Subject: Pocket compass sundial for our observatory shops

Hello,

We run the shops of several observatories and would like to sell a pocket compass sundial: a horizontal dial with its own compass, so that a visitor can set it up on any level wall or table. It should look at home beside the eighteenth-century instruments in our display cases. We expect to sell 300 a year.

It will be used at 50 degrees north, on both sides of the Atlantic. It must show solar time from four in the morning to eight in the evening, to within a quarter of an hour. Magnetic north is up to 20 degrees east or west of true north for our buyers, and it drifts, so they must be able to allow for it themselves.

The dial travels in a case that we already stock, 65 x 65 x 26 mm inside. It should weigh no more than 70 g. Setting it up and packing it away should take one finger, at most 1 N, with no tool and no loose piece to lose. Nothing may come adrift or swing open when the case is turned upside down.

Children will handle it. When it is set up, the tip of whatever casts the shadow must take 20 N downwards or along the north-south line, and 5 N sideways, without bending. It will be used outdoors in dry weather. Dust and dew must not reach the compass needle. It need not stand rain.

We can pay 90 euros apiece. A two-person instrument workshop will make the dials. We can put 1,500 euros into tooling in all, and the bench time of those two people is the real limit.

Kind regards,
Head of retail

**Design reasoning**

## What the sun and the case demand

At 50° north the sun is up for 8.1 hours on each side of noon on the longest day, so a scale of eight hours each way covers the year but for a few minutes. Each hour line lies at an angle A from noon, where tan A = sin 50° × tan(hour angle). That gives 11.6° for one hour, 90° for six and 127° for eight.

The lines are closest in angle at noon, where a quarter of an hour is only 2.9°. This is the whole allowance for compass, assembly and eye together.

The shadow is shortest at midsummer noon, with the sun 63.4° high. A tip at height h then throws its shadow 1.34 h north of the point where the sloping edge, the style, meets the plate.

The hard load is 5 N sideways on the tip, because the lever is long and whatever holds the blade square is small.

## Compass under the dial, not beside it

| Choice | At the brief's limits | Result |
|---|---|---|
| Compass beside the dial | A 46 mm hour ring leaves 19 mm of the 65 mm case | Needle of about 15 mm; 1° is 0.13 mm at its end |
| Compass under a pierced plate | Needle of 29 mm | 1° is 0.25 mm; chosen |
| Fixed blade | 8.5 mm of height left above the plate | Midsummer noon shadow ends 2.7 mm north of centre; the ring starts at 16.7 mm |
| Lift-out blade | Fits | A loose piece to lose |
| Folding blade | Fits | Chosen |
| Brass base | 39 cm³ × 8.5 = 332 g | Far over 70 g |
| Wooden base | 39 cm³ × 0.7 = 27 g | Chosen |

The base is 59 mm square and 16 mm high, with a 47 mm brass plate on top. Three windows in the plate show the compass and leave a T-shaped bridge that carries the hinge.

The hour lines start 8.7 mm south of centre. This puts the quarter marks at noon 1.6 mm apart on the outer circle; from the centre they would be 1.15 mm apart. The blade is 1.2 mm thick, so each hour line starts from the edge that casts its shadow, and noon is a pair of lines.

## A blade that lies down inside the base

The blade's tip is 30.4 mm above the plate. About 24 mm would just carry the midsummer noon shadow to the outer circle; this one passes it by 9 mm. Folded east about an axis 2 mm above the plate, the tip reaches 28.4 mm from the noon line, inside the base's 29.5 mm.

A stiff friction hinge would hold the blade, but at any angle: 2° of lean moves the tip 1 mm. A separate catch adds a piece and bench time. Instead, the blade's foot is 1.2 mm square about the axis and sits on a bowed leaf spring. Upright, a spur on the blade meets a horn on the north lug.

- **Spring:** phosphor bronze, 0.5 × 4 × 17 mm. As a simply supported beam, 48EI/L³ is 43 N/mm at E = 105 GPa. A preload of 0.25 mm, less 0.05 mm of journal play, gives about 8.5 N.
- **Holding:** 8.5 N × 0.5 mm = 4.3 N mm, some 22 times the moment of the blade's weight. This applies upright and folded.
- **Folding:** the foot's corner pushes the leaf down another 0.18 mm, to 16 N and about 410 MPa. The finger needs about 0.2 N at the tip, a little more if the hinge is dry.
- **Stop:** 5 N × 28.4 / 3.2 = 44 N on the horn. With the journal's reaction this bends the lug's tenon to about 200 MPa. Half-hard C260 yields near 350 MPa.
- **Push along the noon line:** 20 N × 28.4 / 13.4 = 42 N, plus 4 N from the leaf, pulls one lug upward. Its two staked lips shear at about 2 × 1.5 × 0.3 × 220 = 200 N. The 1.1 mm journal sees about 230 MPa.

## A needle that stays on its point

The needle hangs from a brass cap on a hardened steel point. The cap clears the glass by 0.5 mm and its socket is 1.7 mm deep, so it cannot leave the point when the dial is turned over. The glass is bedded in elastic putty, which seals the well.

The user reads the needle's tail through the south window against a card marked every 5°. The window opens 29° to each side of south. A tab in a notch keys the card's north. Apart from the needle, only the pivot is steel, and it stands on the needle's own axis.

## Pieces for 300 a year and no dies

Tooling comes to 5 euros a dial over the first year, which rules out a die or mould for each piece. The plate carries 66 time marks; at a minute each by hand they would take over an hour. Price and bench time therefore put the scale and the outline on the laser together.

| Piece | Material | Process | What it asks of the shape |
|---|---|---|---|
| Base | Beech, painted black | Routed in two set-ups, sanded | 5 mm cove from a ball cutter |
| Hour plate | Brass C260, 1.5 mm | Laser engraved and cut, polished | One line width and depth |
| Gnomon | Brass C260, 1.2 mm | Cut, milled from both faces, polished | Radii in inside corners; journals thinner than the sheet |
| Lug, stop lug | Brass C260, 1.5 mm | Cut, drilled, polished, staked | Lips small enough to stake with the blade in place |
| Leaf spring | Phosphor bronze | Cut, bowed, stress relieved | Crown bent 4° further than it sits |
| Needle | Spring steel, 0.3 mm | Cut from hardened strip, tumbled, blacked | No heat treatment afterwards |
| Cap | Brass C260 | Turned, staked | Socket from a 60° drill |
| Pivot | Tool steel O1 | Turned, hardened, point stoned | Short overhang; collar to press on |
| Compass card | Card, 0.5 mm | Laser engraved and cut | Tab and scale from one zero |

Bought: a 36 × 2 mm glass disc and four DIN 96 brass wood screws, 1.6 × 10.

## Putting it together

1. Slip the lugs over the gnomon's journals. Lay the leaf on the bridge and pass the tenons through leaf and plate, with retaining compound.
2. Hold the blade square and on the noon line in a cradle. Stake the tenons' corners one at a time.
3. Press the pivot into the base and glue the card round its collar.
4. Stake the cap to the needle, magnetise and balance it, and set it on the pivot. Bed the glass.
5. Sight the plate's noon line over the card's arrowhead and drive the screws.

## Check against the brief

| Target | Verdict |
|---|---|
| Case 65 × 65 × 26 mm | Met: 59 × 59 × 23.0 mm folded, over the horn |
| 70 g | Met: base 27, plate 21, glass 5, rest 4 = 57 g |
| Four to eight, at 50° | Marked throughout, but missed at the two ends: at 04:00 and 20:00 the sun is at most 0.6° up, and the style begins 2.7 mm above the plate, so its shadow passes over the ring. Even at midsummer it reads only from about 05:00, when the sun is 8.7° up and the style's lower end throws 2.7 / tan 8.7° = 18 mm, to about 19:00. Before release the buyer must be asked whether 05:00 to 19:00 will do. If not, a hinge has to be worked out that lets the style begin less than 0.2 mm above the plate, where the south lug now stands; the model doesn't have it |
| Within a quarter of an hour | To be tested. Card 0.4°, plate 0.4° and needle friction about 0.5° leave 1.6° for the eye, and looking 10° off the vertical takes 1.4° of that. If trials miss the quarter, the card must be raised nearer the needle before release |
| Magnetic north 20° off | Met: readable to 25° |
| One finger, 1 N, nothing loose | Met: about 0.2 to 0.3 N |
| Safe upside down | Met: blade held 22 times over, needle captive |
| 5 N sideways | Westward the stop lug holds by calculation, at 200 MPa in its tenon; the bridge is to be tested. Eastward the blade folds at about 0.2 N, before anything bends |
| 20 N down or along | Lugs and journals hold by calculation; the pierced bridge is to be tested |
| Dust and dew | Sealed with putty; to be tested |
| 300 a year, 1,500 euros of tooling | Served by having no dies or moulds; not costed. The cradle, punches and cutters have to be priced before release |
| Bench time of two people | Not shown: the minutes for each piece and for assembly have to be added up and multiplied by 300 |
| 90 euros | Served by laser-cut scales and a spring that is also the latch; not costed. Material, laser and bench time have to be priced first |
| At home beside eighteenth-century instruments | Sought with pierced, engraved brass on a black base; the buyer has yet to judge a sample |

Weak spots:

- About 9 N sideways would bend the stop lug's tenon.
- Another 0.1 mm of spring preload would bring the leaf to about 520 MPa, the end of its elastic range. That is only 1.6° more bend, so a tolerance for the bend has to be worked out.
- In a very dry hinge the blade may need a finger to take it fully to its stop.
- The needle swings 2 mm above the card, so looking 10° off the vertical misreads it by 1.4°.
- Neither scale has figures. Hours are counted from the noon pair.
- The glass lies 4.3 mm below the plate, and dust on it must be brushed out through the windows.

design.py (build123d, millimetres) builds the pieces and their assembly, and ends with product, the parts list, where each made piece names the folder of its shop programs. Its other words: bodies: what moves as one, the first standing still; joins: how the copies of a body hold; joints: a tree, each at 0 in the pose drawn; holds_by: the pair that keeps a setting, or hand, or load; flexible: thin and springy; stops: copies that meet at the end of a range; order: each copy with the way it comes from, and how far; show: about six seconds of the product at work; set: formed after fitting; bends: pressed aside as the other moves; yearly: how many are made in a year; spec: the ratings, loads, sizes and flows of such a product; turn: leaves its place by turning.

FILE: design.py
"""Compass sundial with a folding gnomon. North is +x, west is +y."""
from math import atan2, copysign, cos, degrees, radians, sin, sqrt, tan

from build123d import *

LATITUDE = 50

# Base
BASE, BASE_H, SHOULDER_H = 59, 16, 10.8
PLATFORM, COVE_R, CORNER_R, EDGE_R = 46.6, 5, 1.5, 1
WELL_D, FLOOR_Z = 31, 4.5  # compass well
SEAT_D, LEDGE_Z = 37, 9.7  # seat of the glass, with room for the putty
NOTCH_D, NOTCH_X = 2.5, 15.2  # at the north of the well; it keys the card
PIVOT_HOLE_D, PIVOT_HOLE_DEPTH = 1.4, 2.7
PILOT_D, PILOT_DEPTH = 1.1, 10
CLEAR_D, CLEAR_DEPTH = 1.7, 2.8  # for the screws' plain shanks

# Hour plate
PLATE, PLATE_T, PLATE_R = 47, 1.5, 0.5
PLATE_EDGE_R = 0.3  # the upper edge is eased in polishing
TOP = BASE_H + PLATE_T
SCREW_PITCH = 38.5
SCREW_HOLE_D = 2  # leaves the wood room to move
WINDOW_R = WELL_D / 2
BRIDGE_W = 4  # the noon arm; leaf and lugs are as wide
ARM_SOUTH, ARM_NORTH, NOSE_X = -9.4, -7, -11.2  # edges of the cross arms, end of the noon arm
RIM_ANGLES = (24, 115, 151)  # where the arms' scallops meet the ring
FLARE_X, FLARE_CUSP, FLARE_R = 9.3, (10.2, 2.3), 3.4  # north end of the noon arm
NORTH_SCALLOP = [(ARM_NORTH, 13.2), (ARM_NORTH, 10.2, 1.5)]
SOUTH_SCALLOP = [(ARM_SOUTH, 7.5), (-10, 7.8), (-10.3, 9), (-12.6, 8.5, 1.2)]
ROOT_X = -8.7  # the style and the hour lines start here
LINE_W, LINE_DEPTH = 0.2, 0.3
BORDER_R, RING_R = (16.1, 16.7), 23
HALF_R, QUARTER_R = 19.5, 21.3  # inner ends of the ticks
HOURS = 8  # on each side of noon
SCROLL_ANGLE, TICK_RING_ANGLE = 170, 155  # where the two outer circles end
SCROLL = [(-17.2, 3, 2.8), (-17.2, 7.2, 7), (-20.7, 7, 1.9), (-21.2, 4.3, 6), (-18.7, 4.4, 1.3)]

# Hinge; heights are above the plate
AXIS_H = 2
LUG_T, LUG_X = 1.5, (-9, 4.4)
LUG_HOLE_D, JOURNAL_D, JOURNAL_FILLET = 1.2, 1.1, 0.75
STOP_H = 5.5  # a horn on the north lug, west of the blade, meets the upright gnomon's spur
NECK_W, NECK_H = 2.4, 1  # the neck stands on the bridge and passes loosely through the leaf
TENON_W, MORTISE_PLAY = 1.8, 0.15
TAIL, LIP = 0.6, 0.3  # only the tail's two corners are staked, one at a time, which spares the eye and the neck
LEAF_T, LEAF_SPAN, LEAF_ANGLE = 0.5, 17, 7
LEAF_FREE = 4  # degrees that the crown is bent further than it sits: 0.25 of preload, 8.5 N with the journals' play taken up
LEAF_SLOT = (LUG_T + 0.5, NECK_W + 0.2)
LEAF_X = sum(LUG_X) / 2
LEAF_SLOT_AT = (LEAF_SPAN - LUG_X[1] + LUG_X[0]) / 2 / cos(radians(LEAF_ANGLE))  # from the tip, along the flank

# Gnomon
BLADE_T, TIP_H, SPUR_H = 1.2, 30.4, 4.3
FOOT_H = AXIS_H - BLADE_T / 2  # the foot is square about the axis: the leaf holds it against the stop, or folded
SHOULDER = 1.4  # from the middle of a lug to the journal's shoulder
FOOT_X = (LUG_X[0] + SHOULDER, LUG_X[1] - SHOULDER)
JOURNAL_X = (LUG_X[0] - LUG_T / 2, LUG_X[1] + LUG_T / 2)  # the journals end flush with the lugs
HEEL_H = 2.7
FOOT_CHAMFER = 0.1  # on the eastern corner, which rides over the leaf
BACK_EDGE = [(17.4, 29.7, -0.9), (15.6, 25.1, -7), (15.9, 24.1), (14.1, 22.8), (13.6, 20, 2.6), (14.7, 19.6), (14.3, 17.9, -2),
             (12.7, 18.2), (11.9, 15.3, -3.5), (4.2, 7.5), (5.3, SPUR_H, -4)]
FOLD = 90 + degrees(atan2(AXIS_H - BLADE_T / 2, PLATE / 2))  # the blade meets the plate's edge

# Compass
CARD_D, CARD_T, CARD_PLAY = 30.5, 0.5, 0.1  # the play is at the pivot's collar and at the tab
ROSE_R, ROSE_STEP = (3, 12, 13, 14.8), 5  # inner ends of the winds, long ticks and short ticks, outer end; degrees a tick
NORTH_MARK = (7, 3.5)  # barb of the card's arrowhead, which stands out on both sides of the bridge
PIVOT_D, PIVOT_ANGLE, PIVOT_TIP_R = 1, 30, 0.05
COLLAR_D, COLLAR_H = 2.8, 0.8  # a hollow punch presses on it until it seats on the floor
SHANK_D, SHANK_L, SHANK_LEAD = 1.5, 2.5, 0.15
NEEDLE_L, NEEDLE_T, NEEDLE_HUB_D, NEEDLE_Z = 29, 0.3, 4.2, 7  # its tail is read through the south window
ARROW_L, NEEDLE_W = 3.5, (0.2, 2.5, 0.9, 1.8, 1.6, 0.2)  # widths at tip, barbs, neck, hub, tail and its point
NEEDLE_HOLE_D = 2.7
CAP_D, CAP_H = 3, 1.9
SPIGOT_D, SPIGOT_L = 2.6, 0.6  # before staking
STAKE_D, STAKE_H, MOUTH_D = 3, 0.2, 2.5  # the punch swells the spigot in the needle and flares its rim
SOCKET_H, SOCKET_ANGLE, SOCKET_R = 1.2, 60, 0.1  # one cone from the mouth to a round seat, which the punch's nose burnishes
CAP_Z = NEEDLE_Z + NEEDLE_T
PIVOT_H = CAP_Z + SOCKET_H - FLOOR_Z
GLASS_D, GLASS_T = 36, 2

# Screws, DIN 96
SCREW_D, SCREW_L, THREAD_L = 1.6, 10, 6
HEAD_D, HEAD_H, SLOT_W, SLOT_DEPTH = 3.2, 1.1, 0.4, 0.65
HEAD_R = 0.7
SLOT_ANGLES = (135, 150, 135, 80)


def polar(r, angle):
    return r * cos(radians(angle)), r * sin(radians(angle))


def chain(points):
    """Edges through the points; a third number is the radius of the arc that ends there, + anticlockwise."""
    with BuildLine() as line:
        for a, b in zip(points, points[1:]):
            RadiusArc(a[:2], b[:2], -b[2]) if len(b) == 3 else Line(a[:2], b)
    return line.line


def profile(points):
    return Face(Wire(chain(points + points[:1]).edges()))


def both_sides(half):
    """The points of a half outline, followed by their mirror image in the x axis."""
    arcs = [()] + [p[2:] for p in half[:0:-1]]
    return half + [(p[0], -p[1], *r) for p, r in zip(half[::-1], arcs) if p[1]]


def style_point(h):
    return ROOT_X + h / tan(radians(LATITUDE)), h


def hour_line(hour, inner_r):
    """The shadow's edge at so many hours before noon; from six to noon the blade's western edge casts it."""
    angle = atan2(sin(radians(LATITUDE)) * sin(radians(15 * hour)), cos(radians(15 * hour)))
    root, way = Vector(ROOT_X, copysign(BLADE_T / 2, 6 - hour)), Vector(cos(angle), sin(angle))
    along = root.dot(way)
    return Edge.make_line(*[root + way * (sqrt(r**2 - root.length**2 + along**2) - along) for r in (inner_r, RING_R)])


def dial_lines():
    """Hour lines, half and quarter ticks, and the circles that bound them; the afternoon mirrors the morning."""
    tick_r = (BORDER_R[1], QUARTER_R, HALF_R, QUARTER_R)
    morning = [hour_line(q / 4, tick_r[q % 4]) for q in range(4 * HOURS + 1)]
    morning += chain([(QUARTER_R, 0), (*polar(QUARTER_R, TICK_RING_ANGLE), QUARTER_R)]).edges()
    morning += chain([(RING_R, 0), (*polar(RING_R, SCROLL_ANGLE), RING_R), *SCROLL]).edges()
    return morning + [line.mirror(Plane.XZ) for line in morning] + [Edge.make_circle(r) for r in BORDER_R]


def rose_lines():
    """Eight winds, an arrowhead at north, and a scale of degrees on which the variation is set off."""
    wind, long, short, rim = ROSE_R
    inner = {a: wind if a % 45 == 0 else long if a % 15 == 0 else short for a in range(0, 360, ROSE_STEP)}
    ticks = [Edge.make_line(polar(r, a), polar(rim, a)) for a, r in inner.items()]
    return ticks + list(chain([NORTH_MARK, (long, 0), (NORTH_MARK[0], -NORTH_MARK[1])]).edges())


def windows():
    edge = BRIDGE_W / 2
    rim = [polar(WINDOW_R, angle) for angle in RIM_ANGLES]
    north = profile([(ARM_NORTH, edge), (FLARE_X, edge), FLARE_CUSP, (*rim[0], FLARE_R), (*rim[1], WINDOW_R), *NORTH_SCALLOP])
    south = profile(both_sides([(NOSE_X, edge), (ARM_SOUTH, edge), *SOUTH_SCALLOP, rim[2], (-WINDOW_R, 0, WINDOW_R)]))
    return [north, north.mirror(Plane.XZ), south]


def make_base():
    with BuildPart() as base:
        with BuildSketch():
            RectangleRounded(BASE, BASE, CORNER_R)
        extrude(amount=SHOULDER_H)
        fillet(base.edges().filter_by(Plane.XY), EDGE_R)
        with BuildSketch(Plane.XY.offset(SHOULDER_H)):
            Rectangle(PLATFORM, PLATFORM)
        extrude(amount=BASE_H - SHOULDER_H)
        fillet(base.faces().filter_by(Plane.XY).sort_by(Axis.Z)[1].inner_wires()[0].edges(), COVE_R)
        with Locations((0, 0, BASE_H)):
            CounterBoreHole(WELL_D / 2, SEAT_D / 2, BASE_H - LEDGE_Z, BASE_H - FLOOR_Z)
            Hole(PIVOT_HOLE_D / 2, BASE_H - FLOOR_Z + PIVOT_HOLE_DEPTH)
            with Locations((NOTCH_X, 0)):
                Hole(NOTCH_D / 2, BASE_H - FLOOR_Z)
            with GridLocations(SCREW_PITCH, SCREW_PITCH, 2, 2):
                CounterBoreHole(PILOT_D / 2, CLEAR_D / 2, CLEAR_DEPTH, PILOT_DEPTH)
    return base.part


def plate_outline():
    with BuildSketch() as outline:
        RectangleRounded(PLATE, PLATE, PLATE_R)
        add(windows(), mode=Mode.SUBTRACT)
        with GridLocations(SCREW_PITCH, SCREW_PITCH, 2, 2):
            Circle(SCREW_HOLE_D / 2, mode=Mode.SUBTRACT)
        with Locations([(x, 0) for x in LUG_X]):
            Rectangle(LUG_T + MORTISE_PLAY, TENON_W + MORTISE_PLAY, mode=Mode.SUBTRACT)
    return outline.face()


def make_hour_plate():
    with BuildPart() as plate:
        extrude(plate_outline(), PLATE_T, dir=(0, 0, 1))
        fillet(plate.faces().sort_by(Axis.Z)[-1].outer_wire().edges(), PLATE_EDGE_R)
        with BuildSketch(Plane.XY.offset(PLATE_T)):
            trace(dial_lines(), LINE_W)
        extrude(amount=-LINE_DEPTH, mode=Mode.SUBTRACT)
    return plate.part


def gnomon_outline(stock=0):
    """x along the noon line, y above the plate; stock is left on the style, the foot and the north journal."""
    style = [(x - stock / sin(radians(LATITUDE)), h) for x, h in map(style_point, (HEEL_H, TIP_H))]
    south, north = JOURNAL_X
    stub_top, shoulder, r = AXIS_H + (BLADE_T + stock) / 2, FOOT_X[1], JOURNAL_FILLET
    return profile([(south, FOOT_H - stock), (south, HEEL_H), *style, *BACK_EDGE, (shoulder + r, SPUR_H), (shoulder, SPUR_H - r, r),
                    (shoulder, stub_top + r), (shoulder + r, stub_top, r), (north, stub_top), (north, FOOT_H - stock)])


def make_gnomon():
    with BuildPart() as gnomon:
        extrude(gnomon_outline(), BLADE_T / 2, both=True)
        chamfer(gnomon.edges().filter_by(Axis.X).group_by(Axis.Y)[0].sort_by(Axis.Z)[-1], FOOT_CHAMFER)
        with BuildSketch() as journals:
            with Locations((FOOT_X[0] - LUG_T, AXIS_H + JOURNAL_D / 2), (FOOT_X[1] + LUG_T, AXIS_H + JOURNAL_D / 2)):
                Rectangle(2 * LUG_T, JOURNAL_FILLET + 0.05, align=(Align.CENTER, Align.MIN))
            fillet(journals.vertices().group_by(Axis.Y)[0], JOURNAL_FILLET)
        revolve(axis=Axis((0, AXIS_H, 0), (1, 0, 0)), mode=Mode.SUBTRACT)
    return gnomon.part


def lug_outline(stop=False, staked=False):
    """x across the bridge toward the west, y above the plate."""
    r, tenon, face, end = BRIDGE_W / 2, TENON_W / 2, BLADE_T / 2, -PLATE_T - TAIL
    lip = [(tenon - LIP, end), (tenon - LIP, end + TAIL / 2), (tenon + LIP, end + TAIL / 2), (tenon + LIP, -PLATE_T), (tenon, -PLATE_T)]
    side = (lip if staked else [(tenon, end)]) + [(tenon, 0), (NECK_W / 2, 0), (NECK_W / 2, NECK_H), (r, NECK_H)]
    horn = [(r, STOP_H - r + face), (face, STOP_H, r - face), (face, AXIS_H + sqrt(r**2 - face**2))]
    return profile(side + (horn if stop else [(r, AXIS_H)]) + [(-r, AXIS_H, r)] + [(-x, y) for x, y in side[::-1]])


def make_lug(stop=False, staked=True):
    with BuildPart() as lug:
        extrude(lug_outline(stop, staked), LUG_T / 2, both=True)
        with Locations((0, AXIS_H)):
            Hole(LUG_HOLE_D / 2)
    return lug.part


def make_stop_lug(staked=True):
    return make_lug(stop=True, staked=staked)


def leaf_bow():
    """Length of each straight flank, and the inner radius of the crown that brings it up to the gnomon's foot."""
    a = radians(LEAF_ANGLE)
    crown_r = (LEAF_SPAN / 2 * tan(a) - FOOT_H + LEAF_T) / (1 / cos(a) - 1)
    return (LEAF_SPAN / 2 - crown_r * sin(a)) / cos(a), crown_r


def make_leaf_spring():
    """As it sits: a bow whose two tips slide on the bridge, outside the lugs."""
    flank, crown_r = leaf_bow()
    with BuildPart() as leaf:
        with BuildSketch(Plane.XZ):
            with BuildLine():
                rise = PolarLine(Vector(-LEAF_SPAN / 2, 0) + polar(LEAF_T / 2, 90 + LEAF_ANGLE), flank, LEAF_ANGLE)
                JernArc(rise @ 1, rise % 1, crown_r + LEAF_T / 2, -LEAF_ANGLE)
                mirror(about=Plane.YZ)
            trace(line_width=LEAF_T)
        extrude(amount=BRIDGE_W / 2, both=True)
        with Locations(Location((-LEAF_SPAN / 2, 0, 0), (0, -LEAF_ANGLE, 0))), Locations((LEAF_SLOT_AT, 0)):
            slot = Box(*LEAF_SLOT, 4 * LEAF_T, mode=Mode.SUBTRACT)
        mirror(slot, about=Plane.YZ, mode=Mode.SUBTRACT)
    return leaf.part


def needle_outline():
    """The arrowhead is the north end; the tail is heavier, to balance the magnetic dip."""
    tip = NEEDLE_L / 2
    stations = (tip, tip - ARROW_L, tip - ARROW_L, 0, ARROW_L - tip, -tip)
    with BuildSketch() as outline:
        Polygon(*both_sides([(x, w / 2) for x, w in zip(stations, NEEDLE_W)]), align=None)
        Circle(NEEDLE_HUB_D / 2)
        Circle(NEEDLE_HOLE_D / 2, mode=Mode.SUBTRACT)
    return outline.face()


def make_needle():
    with BuildPart() as needle:
        extrude(needle_outline(), NEEDLE_T, dir=(0, 0, 1))
    return needle.part


def round_tip(top, r, angle):
    """Where a cone about z runs into its rounded tip, and the height of its sharp apex."""
    x, z = polar(r, angle / 2)
    return (x, top - r + z), top - r + r / sin(radians(angle / 2))


def make_cap(staked=True):
    r, slope, hole = CAP_D / 2, tan(radians(SOCKET_ANGLE / 2)), NEEDLE_HOLE_D / 2
    seat, apex = round_tip(SOCKET_H, SOCKET_R, SOCKET_ANGLE)
    if staked:
        rim = -NEEDLE_T - STAKE_H
        spigot = [((apex + NEEDLE_T) * slope, -NEEDLE_T), (MOUTH_D / 2, rim), (STAKE_D / 2, rim), (hole, -NEEDLE_T), (hole, 0)]
    else:
        spigot = [((apex + SPIGOT_L) * slope, -SPIGOT_L), (SPIGOT_D / 2, -SPIGOT_L), (SPIGOT_D / 2, 0)]
    with BuildPart() as cap:
        with BuildSketch(Plane.XZ):
            add(profile([(0, SOCKET_H), (*seat, -SOCKET_R), *spigot, (r, 0), (r, CAP_H - r), (0, CAP_H, r)]))
        revolve(axis=Axis.Z)
    return cap.part


def pivot_point():
    """Radius and height of the two ends of the point's cone."""
    tip, apex = round_tip(PIVOT_H, PIVOT_TIP_R, PIVOT_ANGLE)
    return (PIVOT_D / 2, apex - PIVOT_D / 2 / tan(radians(PIVOT_ANGLE / 2))), tip


def make_pivot():
    shank = [(0, -SHANK_L), (SHANK_D / 2 - SHANK_LEAD, -SHANK_L), (SHANK_D / 2, 2 * SHANK_LEAD - SHANK_L), (SHANK_D / 2, 0)]
    collar = [(COLLAR_D / 2, 0), (COLLAR_D / 2, COLLAR_H), (PIVOT_D / 2, COLLAR_H)]
    with BuildPart() as pivot:
        with BuildSketch(Plane.XZ):
            add(profile([*shank, *collar, *pivot_point(), (0, PIVOT_H, PIVOT_TIP_R)]))
        revolve(axis=Axis.Z)
    return pivot.part


def card_outline():
    with BuildSketch() as outline:
        Circle(CARD_D / 2)
        with Locations((NOTCH_X, 0)):
            Circle((NOTCH_D - CARD_PLAY) / 2)
        Circle((COLLAR_D + CARD_PLAY) / 2, mode=Mode.SUBTRACT)
    return outline.face()


def make_compass_card():
    with BuildPart() as card:
        extrude(card_outline(), CARD_T, dir=(0, 0, 1))
        with BuildSketch(Plane.XY.offset(CARD_T)):
            trace(rose_lines(), LINE_W)
        extrude(amount=-LINE_DEPTH, mode=Mode.SUBTRACT)
    return card.part


def make_glass():
    with BuildPart() as glass:
        Cylinder(GLASS_D / 2, GLASS_T, align=(Align.CENTER, Align.CENTER, Align.MIN))
    return glass.part


def make_screw():
    with BuildPart() as screw:
        Cylinder(HEAD_D / 2, HEAD_H, align=(Align.CENTER, Align.CENTER, Align.MIN))
        fillet(screw.edges().sort_by(Axis.Z)[-1], HEAD_R)
        Cylinder(SCREW_D / 2, SCREW_L, align=(Align.CENTER, Align.CENTER, Align.MAX))
        with Locations((0, 0, HEAD_H)):
            Box(2 * HEAD_D, SLOT_W, 2 * SLOT_DEPTH, mode=Mode.SUBTRACT)
    return screw.part


if __name__ == "__main__":
    screw = make_screw()
    corners = GridLocations(SCREW_PITCH, SCREW_PITCH, 2, 2)
    assembly = Compound(children=[
        Location((0, 0, 0)) * make_base(),  # Base-1
        Location((0, 0, FLOOR_Z)) * make_compass_card(),  # Compass card-1
        Location((0, 0, FLOOR_Z)) * make_pivot(),  # Pivot-1
        Location((0, 0, NEEDLE_Z)) * make_needle(),  # Needle-1
        Location((0, 0, CAP_Z)) * make_cap(),  # Cap-1
        Location((0, 0, LEDGE_Z)) * make_glass(),  # Glass-1
        Location((0, 0, BASE_H)) * make_hour_plate(),  # Hour plate-1
        Location((LEAF_X, 0, TOP)) * make_leaf_spring(),  # Leaf spring-1
        Location((0, 0, TOP), (90, 0, 0)) * make_gnomon(),  # Gnomon-1
        Location((LUG_X[0], 0, TOP), (90, 90, 0)) * make_lug(),  # Lug-1
        Location((LUG_X[1], 0, TOP), (90, 90, 0)) * make_stop_lug(),  # Stop lug-1
        *[corner * Location((0, 0, TOP), (0, 0, turn)) * screw for corner, turn in zip(corners, SLOT_ANGLES)],  # Screw
    ])

UP = [0, 0, 1]
product = {
    "name": "Compass sundial",
    "yearly": 300,
    "pieces": {
        "Base": {"folder": "base", "material": "beech", "finish": "#1e1b1b paint"},
        "Compass card": {"folder": "compass_card", "material": "card", "finish": "grey card"},
        "Pivot": {"folder": "pivot", "material": "tool steel O1", "finish": "steel"},
        "Needle": {"folder": "needle", "material": "spring steel", "finish": "blackened steel"},  # hardened strip, magnetised after staking
        "Cap": {"folder": "cap", "material": "brass C260", "finish": "brass", "set": True},
        "Glass": {"bought": f"glass disc {GLASS_D} x {GLASS_T}, ground edge", "material": "glass", "finish": "clear", "grams": 5},
        "Hour plate": {"folder": "hour_plate", "material": "brass C260", "finish": "brass"},
        "Leaf spring": {"folder": "leaf_spring", "material": "phosphor bronze", "finish": "phosphor bronze", "flexible": True},
        "Gnomon": {"folder": "gnomon", "material": "brass C260", "finish": "brass"},
        "Lug": {"folder": "lug", "material": "brass C260", "finish": "brass", "set": True},
        "Stop lug": {"folder": "stop_lug", "material": "brass C260", "finish": "brass", "set": True},
        "Screw": {"bought": f"DIN 96 slotted round-head brass wood screw {SCREW_D} x {SCREW_L}", "material": "brass", "finish": "brass", "grams": 0.2,
                  "threads": [{"male": True, "d": SCREW_D, "pitch": -0.7, "from": [0, 0, THREAD_L - SCREW_L], "to": [0, 0, -SCREW_L]}]},
    },
    "bodies": {"base": ["Base-1"], "gnomon": ["Gnomon-1"], "needle": ["Needle-1", "Cap-1"]},
    "joins": [["Compass card-1", "Base-1", "glue"], ["Pivot-1", "Base-1", "press"], ["Cap-1", "Needle-1", "stake"],
              ["Glass-1", "Base-1", "glue"],  # bedded all round in elastic glazing putty, which seals the well
              ["Lug-1", "Hour plate-1", "stake"], ["Stop lug-1", "Hour plate-1", "stake"]],  # the tenons are bedded in retaining compound
    "joints": [
        {"name": "fold", "type": "hinge", "on": "base", "moves": "gnomon", "at": [LEAF_X, 0, TOP + AXIS_H], "axis": [1, 0, 0],
         "range": [0, FOLD], "holds_by": ["Leaf spring-1", "Gnomon-1"]},  # folds to the east; detents upright and at 90
        # The needle hangs on a point and is kept on by the glass; its load is the Earth's field
        {"name": "swing", "type": "ball", "on": "base", "moves": "needle", "at": [0, 0, CAP_Z + SOCKET_H], "axis": UP,
         "range": {"tilt": [-5, 5], "lean": [-5, 5], "turn": [-180, 180]}, "holds_by": "load"},
    ],
    "stops": [{"joint": "fold", "at": 0, "between": ["Gnomon-1", "Stop lug-1"]},
              {"joint": "fold", "at": FOLD, "between": ["Gnomon-1", "Hour plate-1"]}],
    "bends": [["Leaf spring-1", "Gnomon-1"]],

    "order": [
        {"group": "dial", "steps": [
            {"put": ["Hour plate-1"]},
            {"put": ["Leaf spring-1"], "from": UP, "travel": 10},
            {"group": "hinge", "steps": [
                {"put": ["Gnomon-1"]},
                {"put": ["Lug-1"], "from": [-1, 0, 0], "travel": 5},
                {"put": ["Stop lug-1"], "from": [1, 0, 0], "travel": 20}]},
            {"put": ["@hinge"], "from": UP, "travel": 10}]},  # staked in a cradle that holds the blade square and on the noon line
        {"group": "needle", "steps": [{"put": ["Needle-1"]}, {"put": ["Cap-1"], "from": UP, "travel": 5}]},  # then magnetised and balanced
        {"put": ["Base-1"]},
        {"put": ["Pivot-1"], "from": UP, "travel": 20},
        {"put": ["Compass card-1"], "from": UP, "travel": 20},
        {"put": ["@needle"], "from": UP, "travel": 20},
        {"put": ["Glass-1"], "from": UP, "travel": 20},
        {"put": ["@dial"], "from": UP, "travel": 20},  # its noon line over the card's arrowhead
        {"put": [f"Screw-{k}" for k in (1, 2, 3, 4)], "from": UP, "travel": 15},
    ],
    "show": [{"move": {"fold": FOLD, "swing.turn": 70}, "seconds": 1.5}, {"move": {"fold": 0}, "seconds": 1.5},
             {"move": {"swing.turn": -35}, "seconds": 1.2}, {"move": {"swing.turn": 15}, "seconds": 1}, {"move": {"swing.turn": 0}, "seconds": 0.8}],
    "spec": {"size": [BASE, BASE, TOP + TIP_H], "grams": 57,
             "loads": [{"on": "Gnomon-1", "newtons": newtons, "way": way, "at": [style_point(TIP_H)[0], 0, TOP + TIP_H]}  # a finger on the tip
                       for newtons, way in ((20, [0, 0, -1]), (20, [-1, 0, 0]), (5, [0, 1, 0]))]},
}
